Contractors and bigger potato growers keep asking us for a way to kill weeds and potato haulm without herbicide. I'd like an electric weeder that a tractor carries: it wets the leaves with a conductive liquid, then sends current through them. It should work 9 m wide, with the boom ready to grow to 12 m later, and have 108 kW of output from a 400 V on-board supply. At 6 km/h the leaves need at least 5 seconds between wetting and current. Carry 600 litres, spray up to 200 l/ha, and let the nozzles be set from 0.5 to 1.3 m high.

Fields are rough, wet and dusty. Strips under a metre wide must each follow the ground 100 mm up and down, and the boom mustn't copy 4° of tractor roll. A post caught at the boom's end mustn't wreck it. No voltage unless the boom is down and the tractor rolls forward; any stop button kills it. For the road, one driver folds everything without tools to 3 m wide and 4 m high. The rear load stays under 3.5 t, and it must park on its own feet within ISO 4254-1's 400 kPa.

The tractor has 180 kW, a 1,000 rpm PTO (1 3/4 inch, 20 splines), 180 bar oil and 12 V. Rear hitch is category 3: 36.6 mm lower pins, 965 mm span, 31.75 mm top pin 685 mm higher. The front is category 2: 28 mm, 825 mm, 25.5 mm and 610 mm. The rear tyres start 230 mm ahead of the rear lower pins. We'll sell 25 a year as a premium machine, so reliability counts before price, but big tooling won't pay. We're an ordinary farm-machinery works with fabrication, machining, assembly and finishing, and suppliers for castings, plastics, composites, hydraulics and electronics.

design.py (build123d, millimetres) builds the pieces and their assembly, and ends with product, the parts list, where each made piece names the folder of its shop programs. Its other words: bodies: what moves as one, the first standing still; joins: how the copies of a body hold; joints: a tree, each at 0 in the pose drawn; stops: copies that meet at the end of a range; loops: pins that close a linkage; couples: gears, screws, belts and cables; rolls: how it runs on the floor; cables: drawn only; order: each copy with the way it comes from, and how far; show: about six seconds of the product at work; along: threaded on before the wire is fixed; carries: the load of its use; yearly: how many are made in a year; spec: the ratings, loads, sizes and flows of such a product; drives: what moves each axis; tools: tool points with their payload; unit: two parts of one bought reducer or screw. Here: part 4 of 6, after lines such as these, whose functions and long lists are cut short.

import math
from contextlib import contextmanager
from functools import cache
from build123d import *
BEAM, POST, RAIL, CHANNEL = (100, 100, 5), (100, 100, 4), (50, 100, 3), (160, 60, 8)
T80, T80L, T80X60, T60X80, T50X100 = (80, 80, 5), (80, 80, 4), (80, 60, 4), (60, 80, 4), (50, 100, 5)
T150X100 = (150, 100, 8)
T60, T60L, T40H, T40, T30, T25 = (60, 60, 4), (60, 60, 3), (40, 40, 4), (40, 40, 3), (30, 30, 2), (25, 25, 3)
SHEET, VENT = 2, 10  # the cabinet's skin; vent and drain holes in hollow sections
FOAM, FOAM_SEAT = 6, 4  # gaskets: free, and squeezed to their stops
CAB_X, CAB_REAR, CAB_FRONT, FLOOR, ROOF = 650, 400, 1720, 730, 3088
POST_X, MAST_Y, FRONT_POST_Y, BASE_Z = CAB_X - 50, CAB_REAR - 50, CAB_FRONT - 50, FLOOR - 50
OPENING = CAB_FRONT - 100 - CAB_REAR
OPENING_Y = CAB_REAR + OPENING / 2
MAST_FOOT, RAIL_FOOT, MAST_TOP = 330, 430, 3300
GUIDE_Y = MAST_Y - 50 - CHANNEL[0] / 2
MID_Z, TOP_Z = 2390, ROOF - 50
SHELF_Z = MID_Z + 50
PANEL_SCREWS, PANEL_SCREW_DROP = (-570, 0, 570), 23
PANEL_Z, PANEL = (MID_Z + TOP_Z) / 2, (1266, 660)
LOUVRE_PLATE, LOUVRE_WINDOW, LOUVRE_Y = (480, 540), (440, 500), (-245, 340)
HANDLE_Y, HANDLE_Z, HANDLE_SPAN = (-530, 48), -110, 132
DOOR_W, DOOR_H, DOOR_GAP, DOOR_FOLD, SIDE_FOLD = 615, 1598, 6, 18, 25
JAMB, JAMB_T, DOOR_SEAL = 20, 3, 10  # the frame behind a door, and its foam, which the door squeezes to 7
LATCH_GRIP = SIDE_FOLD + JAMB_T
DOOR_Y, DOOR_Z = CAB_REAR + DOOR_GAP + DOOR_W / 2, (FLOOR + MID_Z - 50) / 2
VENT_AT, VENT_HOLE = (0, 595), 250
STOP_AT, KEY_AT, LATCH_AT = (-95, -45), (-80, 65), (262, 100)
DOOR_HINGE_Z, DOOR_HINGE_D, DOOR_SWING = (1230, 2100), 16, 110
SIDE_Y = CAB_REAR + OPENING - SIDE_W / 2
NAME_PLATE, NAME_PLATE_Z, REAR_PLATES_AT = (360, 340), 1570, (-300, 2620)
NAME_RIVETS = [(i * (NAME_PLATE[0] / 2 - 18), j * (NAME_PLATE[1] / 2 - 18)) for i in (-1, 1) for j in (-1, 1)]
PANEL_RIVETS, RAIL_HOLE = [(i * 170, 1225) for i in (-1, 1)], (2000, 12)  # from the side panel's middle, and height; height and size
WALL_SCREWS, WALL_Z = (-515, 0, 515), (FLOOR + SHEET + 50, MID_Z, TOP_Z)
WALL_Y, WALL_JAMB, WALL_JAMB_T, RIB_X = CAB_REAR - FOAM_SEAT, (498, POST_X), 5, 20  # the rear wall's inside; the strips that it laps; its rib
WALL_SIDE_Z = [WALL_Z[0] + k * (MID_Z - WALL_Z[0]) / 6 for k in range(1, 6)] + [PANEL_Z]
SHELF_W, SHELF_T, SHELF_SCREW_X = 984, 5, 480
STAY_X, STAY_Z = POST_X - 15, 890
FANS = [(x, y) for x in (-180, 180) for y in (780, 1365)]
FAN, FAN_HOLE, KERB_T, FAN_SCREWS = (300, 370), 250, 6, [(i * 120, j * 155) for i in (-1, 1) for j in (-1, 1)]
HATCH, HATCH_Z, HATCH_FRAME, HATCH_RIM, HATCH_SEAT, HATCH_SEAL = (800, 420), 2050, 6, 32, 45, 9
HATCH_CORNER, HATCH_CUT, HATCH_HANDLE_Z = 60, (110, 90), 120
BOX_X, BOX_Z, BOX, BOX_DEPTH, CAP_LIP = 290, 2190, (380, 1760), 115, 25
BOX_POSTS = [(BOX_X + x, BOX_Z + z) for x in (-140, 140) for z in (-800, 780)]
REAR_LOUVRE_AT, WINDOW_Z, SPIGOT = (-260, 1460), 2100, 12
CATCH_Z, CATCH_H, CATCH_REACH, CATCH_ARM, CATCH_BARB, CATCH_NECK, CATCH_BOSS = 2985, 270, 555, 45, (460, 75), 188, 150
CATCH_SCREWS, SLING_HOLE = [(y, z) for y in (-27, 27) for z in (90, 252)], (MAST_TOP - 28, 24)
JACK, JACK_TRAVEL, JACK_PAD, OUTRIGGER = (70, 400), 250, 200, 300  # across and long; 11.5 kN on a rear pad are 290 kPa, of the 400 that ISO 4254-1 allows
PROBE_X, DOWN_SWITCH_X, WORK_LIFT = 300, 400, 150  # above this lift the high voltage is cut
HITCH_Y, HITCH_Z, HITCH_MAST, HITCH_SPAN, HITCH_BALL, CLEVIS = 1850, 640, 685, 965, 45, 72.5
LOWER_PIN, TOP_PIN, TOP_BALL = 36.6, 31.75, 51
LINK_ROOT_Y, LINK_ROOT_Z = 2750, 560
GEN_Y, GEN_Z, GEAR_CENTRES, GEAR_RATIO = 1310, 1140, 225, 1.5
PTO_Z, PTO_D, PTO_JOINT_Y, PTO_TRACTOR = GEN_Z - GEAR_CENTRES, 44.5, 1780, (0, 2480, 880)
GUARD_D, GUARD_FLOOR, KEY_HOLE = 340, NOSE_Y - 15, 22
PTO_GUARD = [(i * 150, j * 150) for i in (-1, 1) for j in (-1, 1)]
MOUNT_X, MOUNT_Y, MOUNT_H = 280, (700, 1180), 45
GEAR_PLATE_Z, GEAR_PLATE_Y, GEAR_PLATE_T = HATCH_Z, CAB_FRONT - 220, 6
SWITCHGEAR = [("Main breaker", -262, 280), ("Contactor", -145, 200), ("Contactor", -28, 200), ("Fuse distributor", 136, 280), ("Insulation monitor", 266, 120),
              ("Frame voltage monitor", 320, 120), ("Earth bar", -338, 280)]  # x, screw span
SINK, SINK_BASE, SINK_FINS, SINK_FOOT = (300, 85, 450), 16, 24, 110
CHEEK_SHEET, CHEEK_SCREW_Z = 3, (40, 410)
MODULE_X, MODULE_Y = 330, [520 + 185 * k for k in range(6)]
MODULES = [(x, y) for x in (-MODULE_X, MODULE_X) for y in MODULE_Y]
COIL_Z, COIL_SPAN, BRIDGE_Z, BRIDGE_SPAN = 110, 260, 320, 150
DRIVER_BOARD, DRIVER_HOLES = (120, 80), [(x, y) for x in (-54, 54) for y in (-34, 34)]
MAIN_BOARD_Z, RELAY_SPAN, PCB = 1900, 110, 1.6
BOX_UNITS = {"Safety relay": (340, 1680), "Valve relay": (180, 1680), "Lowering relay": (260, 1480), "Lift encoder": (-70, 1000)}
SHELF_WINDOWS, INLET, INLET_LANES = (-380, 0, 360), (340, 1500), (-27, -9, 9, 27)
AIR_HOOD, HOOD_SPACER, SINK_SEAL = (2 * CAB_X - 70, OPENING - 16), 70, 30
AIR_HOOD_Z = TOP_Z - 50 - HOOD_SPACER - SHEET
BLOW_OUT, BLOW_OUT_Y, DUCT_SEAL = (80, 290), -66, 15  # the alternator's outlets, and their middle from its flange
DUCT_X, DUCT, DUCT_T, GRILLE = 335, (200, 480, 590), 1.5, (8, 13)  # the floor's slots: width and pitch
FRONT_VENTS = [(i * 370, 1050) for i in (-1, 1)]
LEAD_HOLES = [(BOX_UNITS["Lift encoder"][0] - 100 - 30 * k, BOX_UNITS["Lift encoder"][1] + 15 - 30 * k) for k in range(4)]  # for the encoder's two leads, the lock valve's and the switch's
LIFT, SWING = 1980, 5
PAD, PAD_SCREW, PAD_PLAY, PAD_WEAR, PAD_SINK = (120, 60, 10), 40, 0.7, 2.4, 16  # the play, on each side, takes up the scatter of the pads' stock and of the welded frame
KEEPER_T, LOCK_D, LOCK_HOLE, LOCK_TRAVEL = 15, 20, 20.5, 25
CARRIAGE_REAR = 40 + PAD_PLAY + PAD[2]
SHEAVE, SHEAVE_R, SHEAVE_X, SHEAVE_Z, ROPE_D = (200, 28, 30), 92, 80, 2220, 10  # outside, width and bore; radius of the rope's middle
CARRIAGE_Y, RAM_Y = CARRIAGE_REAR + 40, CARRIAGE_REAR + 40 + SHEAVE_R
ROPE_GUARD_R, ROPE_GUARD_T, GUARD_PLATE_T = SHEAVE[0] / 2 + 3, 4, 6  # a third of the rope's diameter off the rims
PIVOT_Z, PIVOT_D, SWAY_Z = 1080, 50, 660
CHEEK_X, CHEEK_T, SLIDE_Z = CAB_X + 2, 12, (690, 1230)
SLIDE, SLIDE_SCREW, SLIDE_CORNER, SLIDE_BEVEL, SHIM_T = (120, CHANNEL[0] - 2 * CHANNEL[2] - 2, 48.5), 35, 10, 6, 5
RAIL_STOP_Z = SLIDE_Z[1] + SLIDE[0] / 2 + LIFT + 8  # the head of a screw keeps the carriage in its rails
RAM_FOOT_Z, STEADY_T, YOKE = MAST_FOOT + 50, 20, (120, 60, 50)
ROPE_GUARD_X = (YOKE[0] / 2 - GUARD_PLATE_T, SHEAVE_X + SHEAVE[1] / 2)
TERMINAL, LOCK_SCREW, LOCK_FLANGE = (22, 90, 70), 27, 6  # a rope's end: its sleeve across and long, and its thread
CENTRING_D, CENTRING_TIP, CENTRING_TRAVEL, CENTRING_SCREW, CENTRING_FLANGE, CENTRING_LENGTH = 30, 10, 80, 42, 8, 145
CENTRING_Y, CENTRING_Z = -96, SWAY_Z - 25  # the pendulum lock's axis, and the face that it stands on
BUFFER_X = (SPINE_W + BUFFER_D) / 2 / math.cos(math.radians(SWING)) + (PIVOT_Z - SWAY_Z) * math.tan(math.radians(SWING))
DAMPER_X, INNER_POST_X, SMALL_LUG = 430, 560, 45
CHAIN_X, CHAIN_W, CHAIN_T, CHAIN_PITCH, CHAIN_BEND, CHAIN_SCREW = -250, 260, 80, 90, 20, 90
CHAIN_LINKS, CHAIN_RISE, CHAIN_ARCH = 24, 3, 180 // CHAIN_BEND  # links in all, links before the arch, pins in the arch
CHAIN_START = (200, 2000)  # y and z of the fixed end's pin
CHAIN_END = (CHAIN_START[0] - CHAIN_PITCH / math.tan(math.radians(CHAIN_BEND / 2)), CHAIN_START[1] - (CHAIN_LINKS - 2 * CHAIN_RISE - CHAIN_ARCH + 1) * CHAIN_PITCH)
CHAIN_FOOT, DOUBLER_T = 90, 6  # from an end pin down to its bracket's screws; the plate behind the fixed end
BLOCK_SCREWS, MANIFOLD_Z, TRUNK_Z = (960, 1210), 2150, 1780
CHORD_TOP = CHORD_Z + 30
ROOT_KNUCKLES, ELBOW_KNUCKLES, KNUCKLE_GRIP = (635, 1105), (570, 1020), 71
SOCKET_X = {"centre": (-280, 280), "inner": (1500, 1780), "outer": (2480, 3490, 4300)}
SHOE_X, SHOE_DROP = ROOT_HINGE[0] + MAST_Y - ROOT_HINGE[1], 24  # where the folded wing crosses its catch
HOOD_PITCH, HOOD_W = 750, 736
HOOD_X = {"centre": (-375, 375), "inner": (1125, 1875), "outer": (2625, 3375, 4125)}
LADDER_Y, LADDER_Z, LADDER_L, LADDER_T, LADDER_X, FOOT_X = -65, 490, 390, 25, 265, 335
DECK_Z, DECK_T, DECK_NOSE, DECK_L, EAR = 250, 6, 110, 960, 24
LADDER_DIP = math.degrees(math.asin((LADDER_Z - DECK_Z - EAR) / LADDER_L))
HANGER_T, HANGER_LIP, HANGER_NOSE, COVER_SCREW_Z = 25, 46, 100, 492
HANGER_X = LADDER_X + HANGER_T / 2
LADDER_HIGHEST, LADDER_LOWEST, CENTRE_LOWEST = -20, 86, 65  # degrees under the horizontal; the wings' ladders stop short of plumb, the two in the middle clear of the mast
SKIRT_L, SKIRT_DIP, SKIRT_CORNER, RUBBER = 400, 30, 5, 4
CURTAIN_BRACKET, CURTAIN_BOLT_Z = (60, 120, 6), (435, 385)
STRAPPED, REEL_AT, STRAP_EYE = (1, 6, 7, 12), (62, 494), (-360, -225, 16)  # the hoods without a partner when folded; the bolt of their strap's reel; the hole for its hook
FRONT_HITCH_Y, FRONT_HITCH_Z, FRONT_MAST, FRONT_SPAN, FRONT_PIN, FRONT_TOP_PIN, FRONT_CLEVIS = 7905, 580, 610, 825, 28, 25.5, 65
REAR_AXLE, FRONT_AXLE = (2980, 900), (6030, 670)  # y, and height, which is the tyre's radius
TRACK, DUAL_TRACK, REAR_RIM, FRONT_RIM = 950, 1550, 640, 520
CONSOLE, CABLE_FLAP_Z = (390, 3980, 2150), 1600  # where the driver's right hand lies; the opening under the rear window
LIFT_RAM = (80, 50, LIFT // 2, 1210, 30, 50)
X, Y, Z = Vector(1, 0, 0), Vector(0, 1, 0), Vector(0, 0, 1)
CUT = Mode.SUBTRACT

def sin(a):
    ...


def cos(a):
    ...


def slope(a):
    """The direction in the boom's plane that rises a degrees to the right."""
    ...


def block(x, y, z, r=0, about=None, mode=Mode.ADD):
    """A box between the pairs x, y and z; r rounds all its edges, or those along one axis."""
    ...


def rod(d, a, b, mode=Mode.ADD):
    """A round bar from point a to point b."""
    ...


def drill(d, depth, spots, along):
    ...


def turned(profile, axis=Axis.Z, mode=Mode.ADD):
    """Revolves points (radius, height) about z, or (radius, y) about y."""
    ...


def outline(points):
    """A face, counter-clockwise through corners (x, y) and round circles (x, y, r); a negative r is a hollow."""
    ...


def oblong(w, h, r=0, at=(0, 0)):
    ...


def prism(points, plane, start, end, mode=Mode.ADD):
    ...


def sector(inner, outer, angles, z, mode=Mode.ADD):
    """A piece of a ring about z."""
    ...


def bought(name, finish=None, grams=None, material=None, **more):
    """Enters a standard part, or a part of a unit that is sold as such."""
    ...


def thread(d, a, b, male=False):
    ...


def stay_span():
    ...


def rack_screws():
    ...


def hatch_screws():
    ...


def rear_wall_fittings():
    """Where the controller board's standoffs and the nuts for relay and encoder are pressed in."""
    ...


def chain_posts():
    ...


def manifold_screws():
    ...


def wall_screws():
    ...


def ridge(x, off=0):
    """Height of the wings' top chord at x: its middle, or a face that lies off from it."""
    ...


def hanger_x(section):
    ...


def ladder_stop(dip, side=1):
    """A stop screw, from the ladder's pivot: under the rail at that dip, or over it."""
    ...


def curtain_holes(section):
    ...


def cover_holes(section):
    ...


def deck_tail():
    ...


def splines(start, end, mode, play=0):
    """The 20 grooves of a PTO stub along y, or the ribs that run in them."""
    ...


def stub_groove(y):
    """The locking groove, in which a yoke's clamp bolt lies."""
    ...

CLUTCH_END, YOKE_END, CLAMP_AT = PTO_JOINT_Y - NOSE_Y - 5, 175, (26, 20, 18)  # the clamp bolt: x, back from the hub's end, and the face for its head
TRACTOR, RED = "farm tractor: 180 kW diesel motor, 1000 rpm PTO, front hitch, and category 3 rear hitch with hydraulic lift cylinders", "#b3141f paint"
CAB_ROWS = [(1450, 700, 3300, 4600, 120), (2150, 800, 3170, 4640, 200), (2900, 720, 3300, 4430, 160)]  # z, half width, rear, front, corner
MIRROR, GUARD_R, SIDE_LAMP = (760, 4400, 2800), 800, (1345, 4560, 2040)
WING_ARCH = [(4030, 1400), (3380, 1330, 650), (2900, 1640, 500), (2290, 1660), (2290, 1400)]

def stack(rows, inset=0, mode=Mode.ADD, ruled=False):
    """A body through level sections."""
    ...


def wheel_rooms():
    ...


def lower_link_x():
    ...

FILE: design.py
@bought(TRACTOR, "#2b2d31 paint", 5700000, "cast iron and steel")
def make_tractor_chassis():
    (ry, rz), (fy, fz), top = REAR_AXLE, FRONT_AXLE, (LINK_ROOT_Y, LINK_ROOT_Z + HITCH_MAST)
    with BuildPart() as chassis:
        block((-330, 330), (2660, 4400), (480, 1150), 60)
        block((-300, 300), (2880, 4700), (1000, 1450), 40, Axis.Y)
        block((-340, 340), (4300, 6900), (720, 1350), 50, Axis.Y)
        block((-40, 40), (2830, 2950), (1160, 1330))
        prism([(-180, 800), (-174, 800), (-174, 1044), (174, 1044), (174, 800), (180, 800), (180, 1050), (-180, 1050)], Plane.XZ, -2700, -PTO_TRACTOR[1] + 20)  # the stub's shield
        for s in (-1, 1):
            block(sorted((s * 27, s * 47)), (top[0] - 45, 2950), (top[1] - 45, top[1] + 45))
            block(sorted((s * 340, s * 880)), (4050, 5000), (520, 1250), 90)
            for z in (480, 780, 1080):
                block(sorted((s * 860, s * 1050)), (4120, 4560), (z, z + 35))
            block(sorted((s * 860, s * 900)), (4120, 4560), (480, 1110))
            rod(260, (0, ry, rz), (s * 700, ry, rz))
            rod(110, (0, ry, rz), (s * (TRACK + 60), ry, rz))
            rod(190, (0, fy, fz), (s * 700, fy, fz))
            rod(110, (0, fy, fz), (s * (TRACK + 60), fy, fz))
            block(sorted((s * 300, s * (TRACK - 230))), (fy - GUARD_R - 40, fy - GUARD_R + 10), (fz + 70, fz + 130))
            x = FRONT_SPAN / 2 + 1
            prism([(6750, 800, 70), (FRONT_HITCH_Y, FRONT_HITCH_Z, 42)], Plane.YZ, *sorted((s * x, s * (x + HITCH_BALL))))
        rod(31, (-40, *top), (40, *top))
        rod(110, (-FRONT_SPAN / 2 - 20, 6750, 800), (FRONT_SPAN / 2 + 20, 6750, 800))
        prism([(6870, 1200, 35), (FRONT_HITCH_Y, FRONT_HITCH_Z + FRONT_MAST, 35)], Plane.YZ, -TOP_BALL / 2, TOP_BALL / 2)
        drill(FRONT_PIN + 0.4, 1200, [(-600, FRONT_HITCH_Y, FRONT_HITCH_Z)], X)
        drill(FRONT_TOP_PIN + 0.3, 100, [(-50, FRONT_HITCH_Y, FRONT_HITCH_Z + FRONT_MAST)], X)
        drill(60.2, 800, [(-400, LINK_ROOT_Y, LINK_ROOT_Z)], X)
        drill(60.1, 120, [Vector(PTO_TRACTOR) + Y * 180], Y)
        rod(230, (760, 4830, 1200), (760, 4830, 2250))
        rod(110, (760, 4830, 2250), (760, 4830, 3100))
    return chassis.part


@bought(TRACTOR, "steel", 3500, "case-hardened steel")
def make_tractor_stub():  # 1 3/4 inch, 20 splines, ISO 500 type 3
    with BuildPart() as stub:
        turned([(0, 85), (PTO_D / 2, 85), (PTO_D / 2, 180), (30, 180), (30, 299), (0, 299)], Axis.Y)
        splines(85, 130, CUT)
        stub_groove(YOKE_END - CLAMP_AT[1])
    return stub.part


@bought(TRACTOR, RED, 90000, "plastic")
def make_tractor_bonnet():
    rows = [(4705, 450, 2150, 200), (5700, 440, 2150, 220), (6400, 415, 2020, 220), (6800, 380, 1830, 200), (6990, 300, 1580, 100)]  # y, half width, top, shoulder
    with BuildPart() as bonnet:
        loft([Plane.XZ.offset(-y) * outline([(-x + 30, 1350), (x - 30, 1350), (x - r, z - r, r), (r - x, z - r, r)]) for y, x, z, r in rows])
        for s in (-1, 1):
            for z in range(1420, 1700, 60):
                block(sorted((s * 385, s * 460)), (6050, 6480), (z, z + 30), mode=CUT)
            rod(110, (s * 175, 6900, 1480), (s * 175, 7000, 1480))
        for z in range(1385, 1540, 40):
            block((-105, 105), (6975, 7000), (z, z + 20), mode=CUT)
    return bonnet.part


def cab_pillars(mode):
    for s in (-1, 1):
        for end, way in ((2, 1), (3, -1)):
            corners = [Vector(s * (row[1] - 0.3 * row[4]), row[end] + way * 0.3 * row[4], row[0]) for row in CAB_ROWS]
            loft([Plane(p) * outline(oblong(85, 95, 30)) for p in corners], ruled=True, mode=mode)


@bought(TRACTOR, "#17181b paint", 420000, "steel", threads=[thread(8, CONSOLE, Vector(CONSOLE) - Z * 15)])
def make_tractor_cab():
    with BuildPart() as cab:
        cab_pillars(Mode.ADD)
        stack([CAB_ROWS[0], (1500, *CAB_ROWS[0][1:])], 10, ruled=True)
        stack([(2850, *CAB_ROWS[2][1:]), CAB_ROWS[2]], -12, ruled=True)
        for s in (-1, 1):
            block(sorted((s * 660, s * MIRROR[0])), (MIRROR[1] - 40, MIRROR[1] + 40), (MIRROR[2] - 45, MIRROR[2] + 45), 10, Axis.X)
            block(sorted((s * 740, s * 805)), (SIDE_LAMP[1] - 30, SIDE_LAMP[1] + 30), (SIDE_LAMP[2] - 30, SIDE_LAMP[2] + 30), 10, Axis.X)
        block((-250, 250), (3500, 4000), (1500, 2000), 60)
        block((-240, 240), (3420, 3560), (1900, 2550), 60)
        block((-130, 130), (4300, 4500), (1490, 2200), 50)
        rod(360, (0, 4310, 2160), (0, 4298, 2185))
        block((CONSOLE[0] - 90, CONSOLE[0] + 90), (CONSOLE[1] - 150, CONSOLE[1] + 200), (1490, CONSOLE[2]), 25, Axis.Z)
        drill(8, 15, [CONSOLE], -Z)
        rod(44, (127, 3300, 2874), (127, 3255, 2874))  # the rear window's wiper
        rod(14, (127, 3265, 2868), (-506, 3222, 2558))
        wheel_rooms()
    return cab.part


@bought(TRACTOR, "#4f7896 paint", 110000, "glass")
def make_tractor_glazing():
    with BuildPart() as glass:
        stack(CAB_ROWS, ruled=True)
        stack(CAB_ROWS, 8, CUT, True)
        wheel_rooms()
        block((CONSOLE[0] - 70, CONSOLE[0] + 70), (3100, 3400), (CABLE_FLAP_Z - 70, CABLE_FLAP_Z + 70), mode=CUT)
        add(make_tractor_cab(), mode=CUT)
    return glass.part


@bought(TRACTOR, "#d8dade paint", 80000, "plastic")
def make_tractor_roof():
    with BuildPart() as roof:
        stack([(2900, 770, 3200, 4520, 220), (2980, 850, 3090, 4680, 260), (3130, 830, 3060, 4560, 260), (3210, 660, 3170, 4250, 240)])
        block((-330, 330), (3650, 4200), (3150, 3260), 45)
        rod(60, (-600, 3270, 3150), (-600, 3270, 3215))
        block((-715, 715), (3000, 3115), (3005, 3140), 30, Axis.Y, CUT)
        for x in (-640, -520, -400, 400, 520, 640):
            rod(95, (x, 3055, 3075), (x, 3200, 3075))
        block((-260, 260), (3075, 3200), (3020, 3130), 10, Axis.Y)  # number plate
    return roof.part


@bought(TRACTOR, "#17181b plastic", 5000, "plastic")
def make_tractor_mirror():
    with BuildPart() as part:
        block((0, 600), (-25, 25), (-30, 30), 12, Axis.X)
        block((535, 765), (-55, 55), (-300, 190), 45)
    return part.part


@bought(TRACTOR, "#17181b paint", 6000, "steel")
def make_tractor_hand_rail():
    """From the front pillar, with the arm for the side lamps."""
    with BuildPart() as rail:
        with BuildLine(Plane.XZ):
            FilletPolyline((1040, 1640), (1070, 2200), (990, 2620), (830, 2720), (830, 1640), radius=70)
        with BuildSketch(Plane((1040, 0, 1640), z_dir=(30, 0, 560))):
            Circle(13)
        sweep()
        block((805, SIDE_LAMP[0]), (-20, 20), (SIDE_LAMP[2] - 20, SIDE_LAMP[2] + 20), 8, Axis.X)
        rod(130, (SIDE_LAMP[0] - 75, -45, SIDE_LAMP[2] + 78), (SIDE_LAMP[0] - 75, 45, SIDE_LAMP[2] + 78))
    return rail.part


@bought(TRACTOR, "#e0601c plastic", 500, "plastic")
def make_tractor_side_lamp():
    with BuildPart() as lamp:
        block((0, 72), (-45, 45), (-75, 75), 18)
    return lamp.part


@bought(TRACTOR, "#e0401c plastic", 600, "plastic")
def make_tractor_tail_lamp():
    with BuildPart() as lamp:
        block((-150, 150), (2432, 2450), (1885, 1960), 20, Axis.Y)
    return lamp.part


@bought(TRACTOR, "#e0601c plastic", 900, "plastic")
def make_tractor_beacon():
    with BuildPart() as beacon:
        turned([(0, 0), (15, 0), (15, 90), (60, 100), (62, 170), (40, 215), (0, 225)])
    return beacon.part


@bought(TRACTOR, RED, 25000, "plastic")
def make_tractor_rear_wing():
    """About its own middle plane."""
    with BuildPart() as wing:
        prism(WING_ARCH, Plane.YZ, -280, 280)
        fillet([e for e in wing.edges() if abs(e.center().X) > 279 and e.center().Z > 1550 and e.center().Y > 2300], 70)
        block((-185, 185), (2450, 2650), (1860, 1985), 30, Axis.Y)
        prism([(3990, 1300), (3200, 1300, 670), (2860, 1480, 480), (2310, 1620), (2200, 1620), (2200, 1300)], Plane.YZ, -290, 290, CUT)
    return wing.part


@bought(TRACTOR, "#1d2130 plastic", 12000, "plastic")
def make_tractor_mudguard():
    """On a stay from the chassis, behind the front axle."""
    with BuildPart() as guard:
        sector(GUARD_R, GUARD_R + 15, (50, 205), (-230, 230))
        block((-GUARD_R - 40, -GUARD_R + 10), (40, 160), (-230, 230))
    return guard.part


def tyre(r, rim, width, lugs):
    w, crown = width / 2, r - 45
    with BuildPart() as lug:
        prism([(-75, -15), (-25, -15), (85, w - 6), (30, w - 6)], Plane.YZ, crown - 50, r)
        rod(2 * r, (0, 0, -w), (0, 0, w), Mode.INTERSECT)
    pair = lug.part.solid(), lug.part.solid().mirror(Plane.XY)
    with BuildPart() as part:
        turned([(rim, 30 - w), (rim + 60, -w), (crown - 60, -w), (crown - 25, 3 - w), (crown, 50 - w), (crown, w - 50), (crown - 25, w - 3), (crown - 60, w), (rim + 60, w), (rim, w - 30)])
        add([pair[k % 2].rotate(Axis.Z, 180 * k / lugs) for k in range(2 * lugs)], clean=False)
    return part.part


@bought(TRACTOR, "#232428 rubber", 190000, "rubber")
def make_rear_tyre():
    return tyre(REAR_AXLE[1], REAR_RIM, 340, 22)


@bought(TRACTOR, "#232428 rubber", 110000, "rubber")
def make_front_tyre():
    return tyre(FRONT_AXLE[1], FRONT_RIM - 30, 340, 18)


def wheel_disc(rim, w, z):
    turned([(rim - 30, z - w + 30), (rim, z - w + 30), (rim, z + w - 30), (rim - 30, z + w - 30)])
    turned([(rim - 45, z + 20), (rim - 20, z + 20), (rim - 5, z + w - 30), (rim - 30, z + w - 30)])
    turned([(55.1, z), (rim - 20, z + 20), (rim - 20, z + 40), (330, z + 70), (300, z + 30), (170, z + 30), (150, z + 80), (0, z + 80), (0, z + 61), (55.1, z + 61)])
    for r, top in ((235, 48), (rim - 125, 80)):
        add([Solid.make_cylinder(16, top - 25, Plane((r * cos(a), r * sin(a), z + 25))) for a in range(0, 360, 45)])


@bought(TRACTOR, "#c9cfd2 paint", 210000, "steel")
def make_rear_wheel():
    """Both rims of a dual wheel, and the drum between them."""
    with BuildPart() as wheel:
        for z in (0, DUAL_TRACK - TRACK):
            wheel_disc(REAR_RIM, 170, z)
        turned([(300, 25), (320, 25), (320, DUAL_TRACK - TRACK + 25), (300, DUAL_TRACK - TRACK + 25)])
    return wheel.part


@bought(TRACTOR, "#c9cfd2 paint", 75000, "steel")
def make_front_wheel():
    with BuildPart() as wheel:
        wheel_disc(FRONT_RIM - 30, 170, 0)
    return wheel.part


@bought(TRACTOR, "#17181b paint", 20000, "steel")
def make_front_hub():
    with BuildPart() as hub:
        turned([(0, 80), (185, 80), (185, 215), (165, 235), (0, 235)])
    return hub.part


@bought(TRACTOR, "#2b2d31 paint", 110000, "steel")
def make_lower_links():
    """Both links on their cross shaft; the tractor's own rams lift them."""
    x, end = lower_link_x(), (HITCH_Y - LINK_ROOT_Y, HITCH_Z - LINK_ROOT_Z)
    with BuildPart() as links:
        rod(60, (-x, 0, 0), (x, 0, 0))
        for s in (-1, 1):
            rod(100, (s * 330.5, 0, 0), (s * x, 0, 0))
            prism([(0, 0, 60), (*end, 45)], Plane.YZ, s * x - HITCH_BALL / 2, s * x + HITCH_BALL / 2)
        drill(LOWER_PIN + 0.4, 4 * x, [(-2 * x, *end)], X)
    return links.part


@bought(TRACTOR, "#2b2d31 paint", 22000, "steel")
def make_top_link():
    end = Vector(0, HITCH_Y - LINK_ROOT_Y, HITCH_Z - LINK_ROOT_Z)
    with BuildPart() as link:
        rod(40, (0, 0, 0), end)
        rod(70, end * 0.2, end * 0.8)
        for p in (Vector(), end):
            rod(70, p - X * TOP_BALL / 2, p + X * TOP_BALL / 2)
        drill(31.2, 60, [X * -30], X)
        drill(TOP_PIN + 0.3, 60, [end - X * 30], X)
    return link.part


# ================================================================ the plan of assembly: where each copy stands, what it moves with, what joins it, and when it goes in
PLACES, BODIES, JOINS, ORDER, JOINTS, STOPS, LOOPS, DRIVES = {}, {"tractor": []}, [], [], [], [], [], []
BENCH = {"side": 1, "body": "tractor", "steps": ORDER}
SIDES = {1: "right", -1: "left"}


@contextmanager
def bench(**state):
    before = dict(BENCH)
    BENCH.update(state)
    yield
    BENCH.update(before)


@contextmanager
def aside(name, way, travel, **state):
    """What is built aside as a group, and then put in."""
    steps = []
    with bench(steps=steps, **state):
        yield
        move = moves(way, travel)
    BENCH["steps"] += [{"group": name, "steps": steps}, {"put": ["@" + name], **move}]


def sided(v):
    v = Vector(v)
    return Vector(BENCH["side"] * v.X, v.Y, v.Z)


def listed(v):
    return [round(c, 4) + 0.0 for c in sided(v)]


def moves(way, travel):
    return {} if way is None else {"path": [listed(v) for v in way]} if isinstance(way, list) else {"from": listed(way), "travel": travel}


def at(origin, x=None, z=Z, about="y"):
    """A place, given for the right side; on the left the piece is turned over about its own plane of symmetry."""
    x, z = sided(Plane((0, 0, 0), z_dir=z).x_dir if x is None else x), sided(z)
    return Location(Plane(sided(origin), x * (BENCH["side"] if about == "x" else 1), z * (BENCH["side"] if about == "z" else 1)))


def level(origin, x=X, z=Z):
    return at(origin, x, z, "z")


def across(origin):
    return level(origin, X, -Y)


def lengthwise(origin):
    return level(origin, Y, X)


def sloping(x, z, angle, y=0):
    return at((x, y, z), slope(angle), slope(angle + 90))


def upright(x, y, low, high, about="y"):
    return at((x, y, (low + high) / 2), Z, -X, about)


def enter(piece, place, body):
    PLACES.setdefault(piece, []).append(place)
    name = f"{piece}-{len(PLACES[piece])}"
    BODIES.setdefault(body or BENCH["body"], []).append(name)
    return name


def fit(piece, place, way=None, travel=150, body=None, **joins):
    """Puts one copy, or a list of them, in from a way, and joins it to the copies named."""
    names = [enter(piece, p, body) for p in (place if isinstance(place, list) else [place])]
    BENCH["steps"].append({"put": names, **moves(way, travel)})
    for kind, others in joins.items():
        JOINS.extend([name, other, kind] for name in names for other in ([others] if isinstance(others, str) else others))
    return names if isinstance(place, list) else names[0]


def unit(parts, way=None, travel=150):
    """Puts in the parts (piece, place, body) of a bought unit together."""
    names = [enter(*part) for part in parts]
    BENCH["steps"].append({"put": names, **moves(way, travel)})
    return names


def screws(piece, spots, way, travel=40):
    return fit(piece, [at(p, z=way) for p in spots], way, travel)


def rivet_nuts(size, spots, way, host):
    fit(f"Rivet nut m{size}", [at(p, z=way) for p in spots], way, 25, crimp=host)


EARTHS = {}  # for each touchable part, the body and place of its earthing stud


def earthed(name, host, spot, lead, way):
    """A stud on the face that looks one way, with its lug toward the lead."""
    EARTHS[name] = BENCH["body"], at(spot, lead, way)
    fit("Earth stud", EARTHS[name][1], way, 30, weld=host)


def pinned(piece, d, grip, middle, way, body=None):
    """A grooved pin that comes in from a way, and its circlip."""
    middle = Vector(middle)
    fit(piece, at(middle + way * grip / 2, z=way), way, grip + 10, body)
    fit(f"Circlip {d}", at(middle - way * (grip / 2 + 0.55), z=-way), -way, 10, body)


def joint(name, kind, on, point, axis, span=None, body=None, **more):
    axis = listed(axis * (BENCH["side"] if kind == "hinge" else 1))
    JOINTS.append({"name": name, "type": kind, "on": on, "moves": body or name, "at": listed(point), "axis": axis, **({"range": list(span)} if span else {}), **more})


def stop(name, value, a, b):
    STOPS.append({"joint": name, "at": value, "between": [a, b]})


def loop(a, b, point, axis, **more):
    LOOPS.append({"between": [a, b], "at": listed(point), "axis": listed(axis), **more})


def ram(name, pieces, spec, on, foot, head, pin, way, travel):
    """A ram between two pins: its barrel swings on a body, and its rod slides."""
    foot, line = Vector(foot), Vector(head) - Vector(foot)
    out, along = line.length - spec[3], line.normalized()
    joint(f"{name} barrel", "hinge", on, foot, pin)
    joint(f"{name} rod", "slide", f"{name} barrel", head, along, (-out, spec[2] - out))
    return unit([(pieces[0], at(foot, along, pin), f"{name} barrel"), (pieces[1], at(foot + along * out, along, pin), f"{name} rod")], way, travel)


def drive(name, by, rated, peak, speed):
    DRIVES.append({"joint": name, "by": by, "rated": rated, "peak": peak, "speed": speed, "brake": True})


def hitched(piece, grip, x, y, z):
    pin = fit(piece, at((x + grip / 2, y, z), Z, X, "x"), [X * (grip + 35), Y * math.copysign(60, 4000 - y), Z * 400])
    fit("Linch pin", at((x - grip / 2 - 6, y, z)), Z, 70, clamp=pin)


APPLICATORS = range(1, 13)
HOOD_NOSE = math.degrees(math.atan2(EAR, DECK_NOSE) - math.asin(LADDER_T / 2 / math.hypot(EAR, DECK_NOSE)))  # how far past its ladder's line a hood can turn


def lowest(k):
    return CENTRE_LOWEST if abs(k - 6.5) < 1 else LADDER_LOWEST


def raised(lift):
    """The lift at a height, with the energy chain's arch run on by half as much."""
    run = lift / 2 / CHAIN_PITCH
    passed = lambda pin: min(max(run - pin + CHAIN_RISE, 0), 1)
    pins = range(CHAIN_RISE, CHAIN_LINKS - 1)  # the pins at both ends settle by themselves
    return {"lift": lift, **{f"chain {pin}": CHAIN_BEND * (passed(pin - CHAIN_ARCH) - passed(pin) - (pin < CHAIN_RISE + CHAIN_ARCH)) for pin in pins}}


def hanging(lift):
    """The ladders fall as the boom rises; then the hoods' noses follow, while their skirts trail on the ground."""
    pose = raised(lift)
    tail = Vector(*deck_tail()) + Vector(-cos(SKIRT_DIP), -sin(SKIRT_DIP)) * SKIRT_L
    for k in APPLICATORS:
        drop = LADDER_Z + lift - DECK_Z - EAR
        dip = min(math.degrees(math.asin(min(drop / LADDER_L, 1))), LADDER_DIP + math.degrees(lift / LADDER_L / cos(LADDER_DIP)), lowest(k))
        height = LADDER_Z + lift - LADDER_L * sin(dip)
        tilt = math.degrees(math.asin(min((height - 60) / tail.length, 1)) - math.atan(tail.Y / tail.X)) if height > DECK_Z + EAR + 60 else 0
        pose |= {f"ladder {k}": dip - LADDER_DIP, f"hood {k}": min(min(max(tilt, 0), 72) - dip + LADDER_DIP, LADDER_DIP + HOOD_NOSE)}
    return pose


# Folded wings press eight hoods nearly upright, back to back, and their ladders against the stops. The two at the tips and the two in the middle have no partner: before
# the boom is lifted for the road, the driver hooks a strap into the outer runner of each; it winds in as the hood falls, and is ratcheted until ladder and hood lie on their stops.
STOWED = {**hanging(LIFT), **{f"hood {k}": LADDER_DIP + (HOOD_NOSE if k in STRAPPED else -1) for k in APPLICATORS}}
ROAD_LIFT = CATCH_Z + CATCH_ARM - (ridge(SHOE_X) - SHOE_DROP - T50X100[1] / 2)  # the wings' shoes lie in the catches

def build_frame():
    """MIG-welded in a jig, with its fixed skins stitch-welded on; then powder-coated. The bead of sealant in the seams of walls and roof is left out"""
    front = fit("Hitch beam", at((0, FRONT_POST_Y, BASE_Z), X, -Z))
    rails, masts, posts, mids, tops = {}, {}, {}, {}, {}
    for s in SIDES:
        with bench(side=s):
            rails[s] = fit("Base rail", at((POST_X, OPENING_Y, BASE_Z), Y), X, weld=front)
            masts[s] = fit("Mast post", at((POST_X, MAST_Y, (MAST_FOOT + MAST_TOP) / 2), Z, X), -Y, weld=rails[s])
            posts[s] = fit("Front post", upright(POST_X, FRONT_POST_Y, FLOOR, ROOF), Z, weld=front)
            fit("Mast rail", at((CAB_X - CHANNEL[1], GUIDE_Y, (RAIL_FOOT + MAST_TOP) / 2), Z, X), -Y, weld=masts[s])
            mids[s] = fit("Side rail", at((CAB_X - 25, OPENING_Y, MID_Z), Y, Z, "x"), X, weld=[masts[s], posts[s]])
            tops[s] = fit("Side rail", at((CAB_X - 25, OPENING_Y, TOP_Z), -Y, -Z, "x"), X, weld=[masts[s], posts[s]])
            (y, z), angle, _ = stay_span()
            fit("Side stay", at((STAY_X, y, z), (0, cos(angle), sin(angle)), (0, -sin(angle), cos(angle))), X, weld=[masts[s], posts[s]])
            rivet_nuts(10, [(CAB_X, MAST_Y + y, CATCH_Z + z) for y, z in CATCH_SCREWS], X, masts[s])
            for j, rail in zip(SIDES, (tops[s], mids[s])):
                fit("Spacer nut", [at((CAB_X, OPENING_Y + y, PANEL_Z + j * (TOP_Z - PANEL_SCREW_DROP - PANEL_Z)), z=X) for y in PANEL_SCREWS], X, 25, crimp=rail)
    both = lambda pair: list(pair.values())
    bearers = fit("Generator bearer", [at((0, y, BASE_Z), X) for y in MOUNT_Y], -Z, weld=both(rails))
    for bearer, y in zip(bearers, MOUNT_Y):
        rivet_nuts(12, [(s * MOUNT_X, y, FLOOR) for s in SIDES], Z, bearer)
    earthed("ground", front, (-MOUNT_X, FRONT_POST_Y, BASE_Z - 50), -Y, -Z)
    rivet_nuts(10, [(PROBE_X, FRONT_POST_Y, BASE_Z - 50)], -Z, front)
    rear = fit("Cross beam", at((0, MAST_Y, BASE_Z), X), -Y, 400, weld=both(masts))
    rivet_nuts(8, [(DOWN_SWITCH_X, MAST_Y - 50, BASE_Z)], -Y, rear)
    foot = fit("Cross beam", at((0, MAST_Y, RAM_FOOT_Z), X), -Z, weld=both(masts))
    head = fit("Top link bearer", at((0, CAB_FRONT - T150X100[0] / 2, HITCH_Z + HITCH_MAST), X), Y, 200, weld=both(posts))
    fit("Lower hitch lug", [lengthwise((s * x, HITCH_Y, HITCH_Z)) for s in SIDES for x in (HITCH_SPAN / 2 - 10, HITCH_SPAN / 2 + CLEVIS + 10)], Y, weld=front)
    fit("Ram foot lug", [lengthwise((s * (LIFT_RAM[5] / 2 + 8.5), RAM_Y, RAM_FOOT_Z)) for s in SIDES], -Y, weld=foot)
    fit("Ram steady", level((0, RAM_Y, BASE_Z)), -Y, weld=rear)
    for s, side in SIDES.items():
        with bench(side=s):
            outrigger = fit("Jack outrigger", upright(CAB_X + 50, MAST_Y, FLOOR - 30 - OUTRIGGER, FLOOR - 30), X, weld=masts[s])
            for end, x, y, way, host in (("rear", CAB_X + 100 - JACK[0] / 2, MAST_Y - 50, -Y, outrigger), ("front", CAB_X, FRONT_POST_Y - 100, X, rails[s])):
                jack, place = f"{side} {end} jack", Vector(x, y, FLOOR - JACK[1] - 25) + way * JACK[0] / 2
                parts = unit([("Jack tube", at(place, X), None), ("Jack leg", at(place, X), jack)], way)
                JOINS.append([parts[0], host, "weld"])
                joint(jack, "slide", "frame", place, -Z, (0, JACK_TRAVEL), holds_by=parts)
                for value in (0, JACK_TRAVEL):
                    stop(jack, value, *parts)
    floor = fit("Floor sheet", level((0, OPENING_Y, FLOOR + 1)), X, 1400, weld=both(rails) + bearers)
    for s in SIDES:
        with bench(side=s):
            foot = Vector(DUCT_X, GEN_Y + BLOW_OUT_Y, FLOOR + SHEET)
            face = fit("Duct face", at(foot, Y, X, "x"), Z, weld=floor)
            fit("Duct channel", at(foot + Vector(DUCT[0], 0, DUCT[2] / 2 - DUCT_T), Y, X, "x"), [-Y * 500, Z * 800], weld=[floor, face])
    sill = fit("Cross rail", at((0, CAB_REAR + 25, WALL_Z[0]), X), X, 1400, weld=[floor, *both(masts)])
    bay = fit("Bay floor", level((0, 0, MID_Z - 50 - SHEET / 2)), Z, 1100, weld=both(posts))
    joists = fit("Cross rail", [at((0, y, MID_Z), X) for y in (CAB_REAR + 25, 800, 1170, CAB_REAR + OPENING - 25)], Z, 800, weld=[*both(mids), bay])
    ends = fit("Cross rail", [at((0, y, TOP_Z), -X, -Z) for y in (CAB_REAR + 25, (FANS[0][1] + FANS[1][1]) / 2, CAB_REAR + OPENING - 25)], Z, weld=both(tops))
    for rail, z in zip((sill, joists[0], ends[0]), WALL_Z):
        fit("Spacer nut", [at((x, CAB_REAR, z), z=-Y) for x in WALL_SCREWS], -Y, 25, crimp=rail)
    for s in SIDES:
        with bench(side=s):
            for piece, between, heights in (("Lower wall jamb", [sill, joists[0]], WALL_SIDE_Z[:-1]), ("Upper wall jamb", [joists[0], ends[0]], WALL_SIDE_Z[-1:])):
                jamb = fit(piece, across((0, CAB_REAR + WALL_JAMB_T / 2, 0)), -X, weld=[masts[s], *between])
                fit("Spacer nut", [at((WALL_SCREWS[2], CAB_REAR, z), z=-Y) for z in heights], -Y, 25, crimp=jamb)
    for j, k in zip(SIDES, (-1, 0)):
        for rail, z, way in ((joists[k], SHELF_Z, Z), (ends[k], TOP_Z - 50, -Z)):
            rivet_nuts(6, [(i * SHELF_SCREW_X, OPENING_Y + j * (OPENING / 2 - 25), z) for i in SIDES], way, rail)
    fit("Switchgear plate", at((0, GEAR_PLATE_Y - GEAR_PLATE_T, GEAR_PLATE_Z), X, -Y), Y, 300, weld=both(posts))
    wall = fit("Front wall", across((0, CAB_FRONT + 1, 0)), Y, 250, weld=both(posts))
    fit("Top hitch lug", [lengthwise((s * (TOP_BALL / 2 + 11), HITCH_Y, HITCH_Z + HITCH_MAST)) for s in SIDES], Y, weld=head)
    fit("Hatch frame", across((0, CAB_FRONT + SHEET + HATCH_FRAME / 2, HATCH_Z)), Y, weld=wall)
    roof = fit("Roof", at((0, (CAB_FRONT + SHEET + CAB_REAR) / 2, ROOF + SHEET), X), Z, 300, weld=both(tops) + ends)
    fit("Fan kerb", [level((x, y, ROOF + SHEET + KERB_T / 2)) for x, y in FANS], Z, weld=roof)
    for s, side in SIDES.items():
        with bench(side=s):
            door, middle = f"{side} door", Vector(CAB_X, DOOR_Y, DOOR_Z)
            hinge = Vector(CAB_X + 10, CAB_REAR + DOOR_GAP / 2, 0)
            jamb = fit("Door jamb", lengthwise(middle - X * (SIDE_FOLD + JAMB_T / 2)), X, weld=[rails[s], mids[s], masts[s]])
            panel = fit("Side panel", at((CAB_X, SIDE_Y, DOOR_Z), Y, X, "x"), X, weld=[rails[s], mids[s], posts[s], jamb])
            name = fit("Name plate", lengthwise((CAB_X + SHEET / 2, SIDE_Y, NAME_PLATE_Z)), X)
            fit("Plate rivet", [at((CAB_X + SHEET, SIDE_Y + y, NAME_PLATE_Z + z), z=X) for y, z in NAME_RIVETS], X, 20, crimp=[panel, name])
            fit("Plate rivet", [at((CAB_X, SIDE_Y + y, z), z=X) for y, z in PANEL_RIVETS], X, 20, crimp=panel)
            fit("Door seal", lengthwise(middle - X * (SIDE_FOLD - DOOR_SEAL / 2)), X, glue=jamb)
            with aside(door, X, 300, body=door):
                leaf = fit(f"{side.capitalize()} door", at(middle, Y, X))
                earthed(door, leaf, middle + Vector(-SHEET, -230, 350), -Z, -X)
                dress_door(side, leaf)
            for z in DOOR_HINGE_Z:  # the halves are welded on before coating, and the open door is dropped onto the pins; here each hinge goes on whole
                post, cap = unit([("Hinge post", level(hinge + Z * z), None), ("Hinge cap", level(hinge + Z * z), door)], X)
                JOINS.extend([[post, masts[s], "weld"], [cap, leaf, "weld"]])
            fit("Latch cam", at(middle + Vector(-LATCH_GRIP - 0.2, *LATCH_AT), Y, -X), [-X * 300, -Y * 1200], body=f"{side} latch")
            catch = fit("Door stop", level(hinge + Z * (DOOR_HINGE_Z[1] + 80)), X, weld=masts[s])
            joint(door, "hinge", "frame", hinge + Z * DOOR_Z, -Z, (0, DOOR_SWING), after={f"{side} latch": 90})
            stop(door, DOOR_SWING, leaf, catch)


def build_power():
    """Generator and converters go in through the open back, and the switchgear through the hatch."""
    fit("Pto guard", at((0, CAB_FRONT + SHEET, PTO_Z), X, Y), Y, 200)
    fit("Panel screw", [at((x, CAB_FRONT, PTO_Z + z), z=-Y) for x, z in PTO_GUARD], [-Y * 200, Z * 150, -Y * 1400])
    fit("Rubber mount", [at((i * MOUNT_X, y, FLOOR + SHEET)) for i in SIDES for y in MOUNT_Y], Z, 35)
    for n, s in enumerate(SIDES, 1):
        fit("Duct gasket", lengthwise((s * (DUCT_X - DUCT_SEAL / 2), GEN_Y + BLOW_OUT_Y, GEN_Z)), [-X * s * 20, -Y * 1400], glue=f"Duct face-{n}")
    fit("Bay grommet", [at((0, OPENING_Y + y, MID_Z - 50), X) for y in SHELF_WINDOWS], Z, 20)
    flange = at((0, GEN_Y, GEN_Z), X)
    unit([("Alternator housing", flange, None), ("Alternator stator", flange, None), ("Gearbox housing", flange, None), ("Alternator rotor", flange, "rotor"),
          ("Gearbox input", at((0, GEN_Y, PTO_Z), X), "pto")], [Z * 36, -Y * 130, Z * 70, -Y * 1800])
    for y in MOUNT_Y[::-1]:
        fit("Lock nut m12", [at((i * MOUNT_X, y, FLOOR + SHEET + MOUNT_H + 16)) for i in SIDES], [Z * 80, -Y * 1200])
    fit("Nose grommet", at((0, GUARD_FLOOR, PTO_Z), X, Y), Y, 300)
    joint("pto", "hinge", "frame", (0, GEN_Y + 115, PTO_Z), Y)
    joint("rotor", "hinge", "frame", (0, GEN_Y, GEN_Z), Y)
    for piece, x, span in SWITCHGEAR:
        fit(piece, at((x, GEAR_PLATE_Y, GEAR_PLATE_Z), X, Y), Y, 300)
        screws("Cap screw m6", [(x, GEAR_PLATE_Y + 4, GEAR_PLATE_Z + j * span / 2) for j in SIDES], Y, 300)
    for k, (x, y) in enumerate(FANS, 1):
        base = Vector(x, y, ROOF + SHEET + KERB_T)
        fit("Fan gasket", level(base + Z * FOAM / 2), Z, glue=f"Fan kerb-{k}")
        fit("Roof fan", at(base, X), Z, 300)
    fit("Wall screw", [at((x + u, y + v, ROOF), z=-Z) for x, y in FANS for u, v in FAN_SCREWS], [-Z * 200, -Y * 1400])
    spots = [Vector(x, OPENING_Y + y, AIR_HOOD_Z) for x, y in rack_screws()]
    screws("Hood spacer", [p + Z * (HOOD_SPACER + SHEET) for p in spots], -Z)
    with aside("air hood", [-Z * (HOOD_SPACER + 5), X * 1400], 0):
        hood = fit("Air hood", at((0, OPENING_Y, AIR_HOOD_Z), -X, -Z))
        fit("Sink gasket", [level((x, OPENING_Y, AIR_HOOD_Z - SINK_SEAL / 2)) for x in (-MODULE_X, MODULE_X)], -Z, glue=hood)
        fit("Inlet grommet", at((0, OPENING_Y + SHELF_WINDOWS[2], AIR_HOOD_Z + SHEET), X), Z, 20)
    screws("Panel screw", spots, -Z)
    with aside("converter rack", [Z * 6.5, -Y * 1700], 0):
        shelf = fit("Module shelf", level((0, OPENING_Y, SHELF_Z + SHELF_T / 2)))
        earthed("shelf", shelf, (-80, 1560, SHELF_Z + SHELF_T), -Y, Z)
        for row in (-MODULE_X, MODULE_X):
            with aside(f"converter row at {row}", Z, 500):
                build_converter_row(row)
        screws("Module screw", [(x + i * SINK_FOOT, y - SINK_BASE / 2, SHELF_Z) for x, y in MODULES for i in SIDES], -Z)
    screws("Module screw", [(i * SHELF_SCREW_X, OPENING_Y + j * (OPENING / 2 - 25), SHELF_Z + SHELF_T) for i in SIDES for j in SIDES], Z)


def build_converter_row(x):
    floor, reach = SHELF_Z + SHELF_T, SINK[0] / 2 + CHEEK_SHEET
    cheek = lambda i: lengthwise((x + i * (reach - CHEEK_SHEET / 2), -SINK_BASE / 2, floor))
    fit("Rack cheek", cheek(-1))
    for y in MODULE_Y:
        base = Vector(x, y, floor)
        with aside(f"converter {MODULES.index((x, y)) + 1}", X, 100):
            sink = fit("Heat sink", at(base, X))
            fit("Fin shroud", across(base + Vector(0, -SINK[1] - 0.5, SINK[2] / 2)), -Y, glue=sink)
            for piece, z, span in (("Transformer", COIL_Z, COIL_SPAN), ("Power bridge", BRIDGE_Z, BRIDGE_SPAN)):
                fit(piece, at(base + Z * z, Z, Y), Y)
                screws("Module screw", [base + Vector(i * span / 2, 6, z) for i in SIDES], Y)
            board = base + Vector(0, 40, BRIDGE_Z)
            fit("Driver board", at(board, -X, Y), Y)
            screws("Board screw", [board + Vector(u, PCB, v) for u, v in DRIVER_HOLES], Y)
    fit("Rack cheek", cheek(1), X)
    for i in SIDES:
        screws("Module screw", [(x + i * reach, y - SINK_BASE / 2, floor + z) for y in MODULE_Y for z in CHEEK_SCREW_Z], X * i)


def close_cabinet():
    back = WALL_Y - SHEET
    with aside("rear wall", -Y, 500):
        wall = fit("Rear wall", across((0, WALL_Y - 1, 0)))
        louvres = fit("Louvre plate", at((REAR_LOUVRE_AT[0], WALL_Y, REAR_LOUVRE_AT[1]), X, -Y), Y, weld=wall)  # spot welds
        rib = fit("Wall rib", upright(RIB_X, WALL_Y + T40[0] / 2, WALL_Z[0] + 60, MID_Z - 60), Y, weld=wall)
        doubler = fit("Chain doubler", across((CHAIN_X, WALL_Y + DOUBLER_T / 2, CHAIN_START[1] - CHAIN_FOOT)), Y, weld=[wall, rib])
        earthed("rear wall", doubler, (-460, WALL_Y + DOUBLER_T, 1950), Z, Y)
        fit("Cover post", [at((x, back, z), z=-Y) for x, z in BOX_POSTS], -Y, weld=wall)
        fit("Chain post", [at((x, back, z), z=-Y) for x, z in chain_posts()], -Y, weld=[wall, doubler])
        fit("Filter mat", across((REAR_LOUVRE_AT[0], WALL_Y + 7, REAR_LOUVRE_AT[1])), Y, glue=louvres)
        fit("Wall gasket", across((0, WALL_Y + FOAM / 2, (ROOF + FLOOR) / 2 + 1)), Y, glue=wall)
        fit("Cover gasket", across((BOX_X, back - FOAM / 2, BOX_Z)), -Y, glue=wall)
        for piece, (x, z) in [("Grommet", hole) for hole in LEAD_HOLES] + [("Trunk grommet", (CHAIN_X, TRUNK_Z)), ("Control grommet", (BOX_X, WINDOW_Z))]:
            fit(piece, at((x, back, z), X, -Y), -Y, 20)
        fit("Junction box", at((CHAIN_X, WALL_Y, MANIFOLD_Z), X, Y), Y, 200)
        screws("Cover bolt", [(CHAIN_X, back, z) for z in manifold_screws()], -Y)
        screws("Lock nut m8", [(CHAIN_X, WALL_Y + 8, z) for z in manifold_screws()], Y, 200)
        standoffs, nuts = rear_wall_fittings()
        fit("Standoff", [at((x, WALL_Y, z), z=-Y) for x, z in standoffs], Y, press=wall)
        fit("Clinch nut", [at((x, WALL_Y, z), z=Y) for x, z in nuts], Y, press=wall)
        fit("Controller board", at((BOX_X, WALL_Y - 10, MAIN_BOARD_Z), X, -Y), -Y, 200)
        screws("Board screw", [(x, WALL_Y - 10 - PCB, z) for x, z in standoffs], -Y)
        for piece, (x, z) in BOX_UNITS.items():
            fit(piece, at((x, back, z), X, -Y), -Y, 200)
        screws("Cap screw m6", [(x, back - 4, z) for x, z in nuts], -Y)
        with aside("control cover", -Y, 200):
            cover = fit("Control cover", at((BOX_X, back - BOX_DEPTH, BOX_Z), X, -Y))
            fit("Cover cap", at((BOX_X, back - BOX_DEPTH, BOX_Z + BOX[1] / 2), X, -Y), Z, weld=cover)
        screws("Panel screw", [(x, back - BOX_DEPTH, z) for x, z in BOX_POSTS], -Y)
        for x, y, host in ((REAR_PLATES_AT[0], back, wall), (BOX_X, back - BOX_DEPTH, cover)):
            fit("Rear plate", across((x, y - 0.5, REAR_PLATES_AT[1])), -Y, glue=host)
    screws("Wall screw", [(x, back, z) for x, z in wall_screws()], -Y)
    screws("Fold switch", [(DOWN_SWITCH_X, MAST_Y - 50, BASE_Z)], -Y)
    screws("Probe insulator", [(PROBE_X, FRONT_POST_Y, BASE_Z - 50)], -Z)
    fit("Inlet grommet", at((INLET[0], CAB_FRONT + SHEET, INLET[1]), X, Y), Y, 20)
    fit("Filter vent", [at((x, CAB_FRONT + SHEET, z), -X, Y) for x, z in FRONT_VENTS], Y, snap="Front wall-1")
    face = CAB_FRONT + SHEET + HATCH_FRAME
    with aside("hatch", Y, 150):
        hatch = fit("Hatch", across((0, face + 1, HATCH_Z)))
        earthed("hatch", hatch, (-200, face, HATCH_Z + 110), -X, -Y)
        fit("Hatch gasket", across((0, face - HATCH_SEAL / 2, HATCH_Z)), -Y, glue=hatch)
        fit("Bow handle", at((0, face + SHEET, HATCH_Z + HATCH_HANDLE_Z), Z, Y), Y)
        screws("Panel screw", [(i * HANDLE_SPAN / 2, face, HATCH_Z + HATCH_HANDLE_Z) for i in SIDES], -Y)
    screws("Panel screw", [(x, face + SHEET, HATCH_Z + z) for x, z in hatch_screws()], Y)
    for s, side in SIDES.items():
        with bench(side=s):
            middle = Vector(CAB_X + FOAM_SEAT, OPENING_Y, PANEL_Z)
            with aside(f"{side} upper panel", X, 200):
                panel = fit("Upper panel", lengthwise(middle + X))
                plates = fit("Louvre plate", [at(middle + Y * y, Y, X, "x") for y in LOUVRE_Y], -X, weld=panel)  # spot welds
                earthed(f"{side} panel", panel, middle + Vector(0, HANDLE_Y[1], 150), -Z, -X)
                for y, louvres in zip(LOUVRE_Y, plates):
                    fit("Filter mat", lengthwise(middle + Vector(-7, y, 0)), -X, glue=louvres)
                fit("Panel gasket", lengthwise(middle - X * FOAM / 2), -X, glue=panel)
                fit("Bow handle", [at(middle + Vector(SHEET, y, HANDLE_Z), Y, X) for y in HANDLE_Y], X)
                screws("Panel screw", [middle + Vector(0, y, HANDLE_Z + j * HANDLE_SPAN / 2) for y in HANDLE_Y for j in SIDES], -X)
            screws("Wall screw", [middle + Vector(SHEET, y, j * (TOP_Z - PANEL_SCREW_DROP - PANEL_Z)) for y in PANEL_SCREWS for j in SIDES], X)
            with aside(f"{side} catch", X, 200):
                foot = fit("Catch foot", lengthwise((CAB_X + 5, MAST_Y, CATCH_Z)))
                hook = fit("Wing catch", across((CAB_X + 10, MAST_Y, CATCH_Z)), X, weld=foot)
                fit("Catch boss", at((CAB_X + 10 + CATCH_BOSS / 2, MAST_Y, CATCH_Z + CATCH_NECK + T40H[1] / 2), X), X, weld=[foot, hook])
            screws("Long bolt m10", [(CAB_X + 10, MAST_Y + y, CATCH_Z + z) for y, z in CATCH_SCREWS], X)


def dress_door(side, leaf):
    spot = lambda p, out=0: Vector(CAB_X + out, DOOR_Y + p[0], DOOR_Z + p[1])
    latch, face = f"{side} latch", lambda p: at(spot(p), Y, X, "x")
    fit("Filter vent", face(VENT_AT), X, snap=leaf)
    fit("Stop button", face(STOP_AT), X)
    fit("Key switch", face(KEY_AT), X)
    body, lever = unit([("Latch body", face(LATCH_AT), None), ("Latch lever", face(LATCH_AT), latch)], X)
    screws("Panel nut", [spot(p, -SHEET) for p in (STOP_AT, KEY_AT, LATCH_AT)], -X, 60)
    joint(latch, "hinge", f"{side} door", spot(LATCH_AT), X * BENCH["side"], (0, 90), holds_by="hand")
    stop(latch, 0, body, lever)
    stop(latch, 90, body, lever)


def rope_ends(y, under, grip):
    """The nuts set both ropes to the same length."""
    fit("Rope terminal", [at((s * SHEAVE_X, y, under + grip)) for s in SIDES], Z, 170)
    screws("Lock nut m16", [(s * SHEAVE_X, y, under) for s in SIDES], -Z, TERMINAL[2])


def fit_lock(name, on, face, along, way):
    """A locking cylinder on a face that looks one way, with its screws across a line along it."""
    place = at(face, along, way)
    by = unit([("Lock housing", place, None), ("Lock bolt", place, name)], way, 40)
    screws("Cap screw m8", [face + way * LOCK_FLANGE + way.cross(along) * j * LOCK_SCREW for j in SIDES], way)
    joint(name, "slide", on, face, -way, (0, LOCK_TRAVEL))
    for value in (0, LOCK_TRAVEL):
        stop(name, value, *by)
    drive(name, by, 1500, 3000, 50)


def fit_pendulum_lock():
    """Shot before a wing folds: 1.1 kN on its cone square the boom from a cross slope of 5 degrees."""
    name, face = "pendulum lock", Vector(0, CENTRING_Y, CENTRING_Z)
    by = unit([("Centring housing", at(face, X), None), ("Centring bolt", at(face, X), name)], Z, 40)
    screws("Short bolt m10", [face + Vector(i * CENTRING_SCREW, 0, CENTRING_FLANGE) for i in SIDES], Z)
    joint(name, "slide", "carriage", face, -Z, (0, CENTRING_TRAVEL))
    for value in (0, CENTRING_TRAVEL):
        stop(name, value, *by)
    drive(name, by, 8000, 9900, 50)  # its pull at 180 bar


def build_lift():
    """The ram pushes two sheaves up under two ropes, so the boom rises twice as far; it sinks by its own weight only."""
    foot = Vector(0, RAM_Y, RAM_FOOT_Z)
    by = unit([("Lift barrel", at(foot, Z, X), None), ("Lift rod", at(foot, Z, X), "lift rod")], Z, 500)
    pinned("Lift pin", 30, LIFT_RAM[5] + 32, foot, X)
    rope_ends(RAM_Y + SHEAVE_R, BASE_Z - STEADY_T / 2, STEADY_T)
    with aside("carriage", Z, 2800, body="carriage"):
        boss = fit("Pivot block", across((0, CARRIAGE_Y, PIVOT_Z)))
        fit("Pendulum pin", at((0, CARRIAGE_REAR, PIVOT_Z), z=-Y), -Y, weld=boss)
        beams = fit("Pivot beam", [at((s * (CHEEK_X + T80[0] / 2) / 2, CARRIAGE_Y, PIVOT_Z), X * s) for s in SIDES], Z, weld=boss)
        cheeks = [fit("Carriage cheek", lengthwise((s * (CHEEK_X + CHEEK_T / 2), GUIDE_Y, 0)), Y, 400, weld=beam) for s, beam in zip(SIDES, beams)]
        sway = fit("Sway beam", at((0, CARRIAGE_Y, SWAY_Z), X), -Y, weld=cheeks)
        fit("Switch flag", at((DOWN_SWITCH_X, MAST_Y - 50 - 38, BASE_Z - WORK_LIFT / 2), Z, Y), Y, weld=sway)
        fit("Buffer post", [at((s * BUFFER_X, CARRIAGE_REAR, SWAY_Z), z=-Y) for s in SIDES], -Y, weld=sway)
        fit("Damper stud", [at((s * DAMPER_X, CARRIAGE_REAR, SWAY_Z), z=-Y) for s in SIDES], -Y, weld=sway)
        end, height = CHAIN_END[0] + CHAIN_T / 2 + 12, CHAIN_END[1] - CHAIN_FOOT
        arm = fit("Chain arm", at((CHAIN_X, (end + CARRIAGE_REAR + 80) / 2, height), Y), -Z, weld=beams[1])
        fit("Chain plate", across((CHAIN_X, end - 6, height)), -Y, weld=arm)
        pads = [Vector(x, CARRIAGE_REAR - PAD[2], SWAY_Z) for x in (-INNER_POST_X, 0, INNER_POST_X)]
        fit("Wear pad", [at(p, X, -Y) for p in pads], -Y)
        screws("Pad screw", [p + Vector(i * PAD_SCREW, PAD_WEAR, 0) for p in pads for i in SIDES], -Y)
        for s in SIDES:
            with bench(side=s):
                fit("Slide shim", [level((CHEEK_X - SHIM_T / 2, GUIDE_Y, z), Z, X) for z in SLIDE_Z], Y, 200)
                fit("Mast slide", [at((CHEEK_X - SHIM_T, GUIDE_Y, z), Z, X) for z in SLIDE_Z], Y, 200)
                screws("Long bolt m10", [(CHEEK_X + CHEEK_T, GUIDE_Y, z + j * SLIDE_SCREW) for z in SLIDE_Z for j in SIDES], X)
        rope_ends(CARRIAGE_Y, PIVOT_Z - T80[1] / 2, T80[2])
    catches = [screws("Stop screw", [(s * (CAB_X - CHANNEL[1] + CHANNEL[2]), GUIDE_Y, RAIL_STOP_Z)], X * s)[0] for s in SIDES]
    head = Vector(0, RAM_Y, SHEAVE_Z)
    with aside("yoke", Z, 300, body="lift rod"):
        yoke = fit("Yoke block", level(head))
        for j in SIDES:
            fit("Crosshead", across(head + Y * j * (YOKE[1] / 2 + 6)), Y * j, weld=yoke)
        for s in SIDES:
            with bench(side=s):
                fit("Sheave stud", at(head + X * YOKE[0] / 2, z=X), X, weld=yoke)
                carrier = fit("Guard plate", lengthwise(head + X * (ROPE_GUARD_X[0] + GUARD_PLATE_T / 2)), Z, weld=yoke)
                fit("Rope guard", at(head + X * sum(ROPE_GUARD_X) / 2, X), Z, weld=carrier)
        for s, side in SIDES.items():
            with bench(side=s):
                fit("Sheave", at(head + X * SHEAVE_X, z=X), X, 60, f"{side} sheave")
                screws("Circlip 30", [head + X * (SHEAVE_X + SHEAVE[1] / 2 + 0.95)], X, 20)
                joint(f"{side} sheave", "hinge", "lift rod", head + X * SHEAVE_X, X)
    fit("Eye screw", at(head + Z * YOKE[2] / 2, X), Z, 100, "lift rod")
    joint("lift", "slide", "frame", (0, GUIDE_Y, PIVOT_Z), Z, (0, LIFT), "carriage")
    joint("lift rod", "slide", "frame", foot + Z * 1000, Z, (0, LIFT_RAM[2]))
    stop("lift", 0, *by)
    stop("lift", LIFT, "Mast slide-2", catches[0])
    for value in (0, LIFT_RAM[2]):
        stop("lift rod", value, *by)
    drive("lift", by, 30000, 45000, 100)  # half of the ram's 90 kN at 180 bar


def weld_hangers(section, chord):
    hangers = [fit(f"{SIDES[i * BENCH['side']].capitalize()} hanger", lengthwise((x + i * HANGER_X, LADDER_Y, LADDER_Z)), -Z, weld=chord) for x in HOOD_X[section] for i in (-1, 1)]
    for x, hanger in zip(hanger_x(section), hangers * (section != "centre")):
        fit("Curtain bracket", across((x, HANGER_NOSE - CURTAIN_BRACKET[2] / 2, 0)), -Z, weld=hanger)
    return hangers


def dress_section(section, hangers, chord):
    """Bearings, sockets, curtain and cover of a coated section."""
    name = section.capitalize()
    rivet_nuts(10, [(x, 0, CHORD_TOP) for x in SOCKET_X[section]], Z, chord)
    fit("Applicator socket", [at((x, 0, CHORD_TOP), X) for x in SOCKET_X[section]], [Z * 19.5, -Y * 300])
    fit(f"{name} curtain", across((0, HANGER_NOSE + RUBBER / 2, 0)), Y)
    fit(f"{name} cover", across((0, HANGER_NOSE + RUBBER + 5, 0)), Y)
    screws("Cover bolt", [(x, HANGER_NOSE + RUBBER + 10, z) for x, z, _ in cover_holes(section)], Y)
    if section != "centre":
        screws("Cover bolt", [(x, HANGER_NOSE + RUBBER, z) for x, z, _ in curtain_holes(section)], Y)
    for x, pair in zip(HOOD_X[section], zip(hangers[::2], hangers[1::2])):
        k = round(BENCH["side"] * x / HOOD_PITCH + 6.5)
        for i, hanger in zip((-1, 1), pair):
            place = at((x + i * LADDER_X, LADDER_Y, LADDER_Z), z=X * i)
            JOINS.append([unit([("Bearing outer ring", place, None), ("Bearing inner ring", place, f"ladder {k}")], -X * i, 40)[0], hanger, "press"])
        under = Vector(x, LADDER_Y, LADDER_Z) + Vector(0, *ladder_stop(lowest(k)))
        HUNG[k] = BENCH["body"], [screws("Stop screw", [under + X * i * LADDER_X], -X * i)[0] for i in SIDES]
        if k in STRAPPED:
            out = X * math.copysign(1, x)
            spot = Vector(x, *REEL_AT) + out * (HANGER_X + HANGER_T / 2)
            fit("Strap reel", at(spot, -Z, out), out, 60)
            screws("Short bolt m10", [spot + out * 4], out, 25)


HUNG = {}  # for each applicator, the body that it hangs from and its stop screws


def knuckle_forks(piece, hinge, heights, post, chord=None):
    for z in heights:
        for j in SIDES:
            height = z + j * (KNUCKLE_GRIP / 2 - 10)
            fit(piece, level((*hinge, height)), Y * math.copysign(1, hinge[1]), weld=post if height > CHORD_TOP else chord)
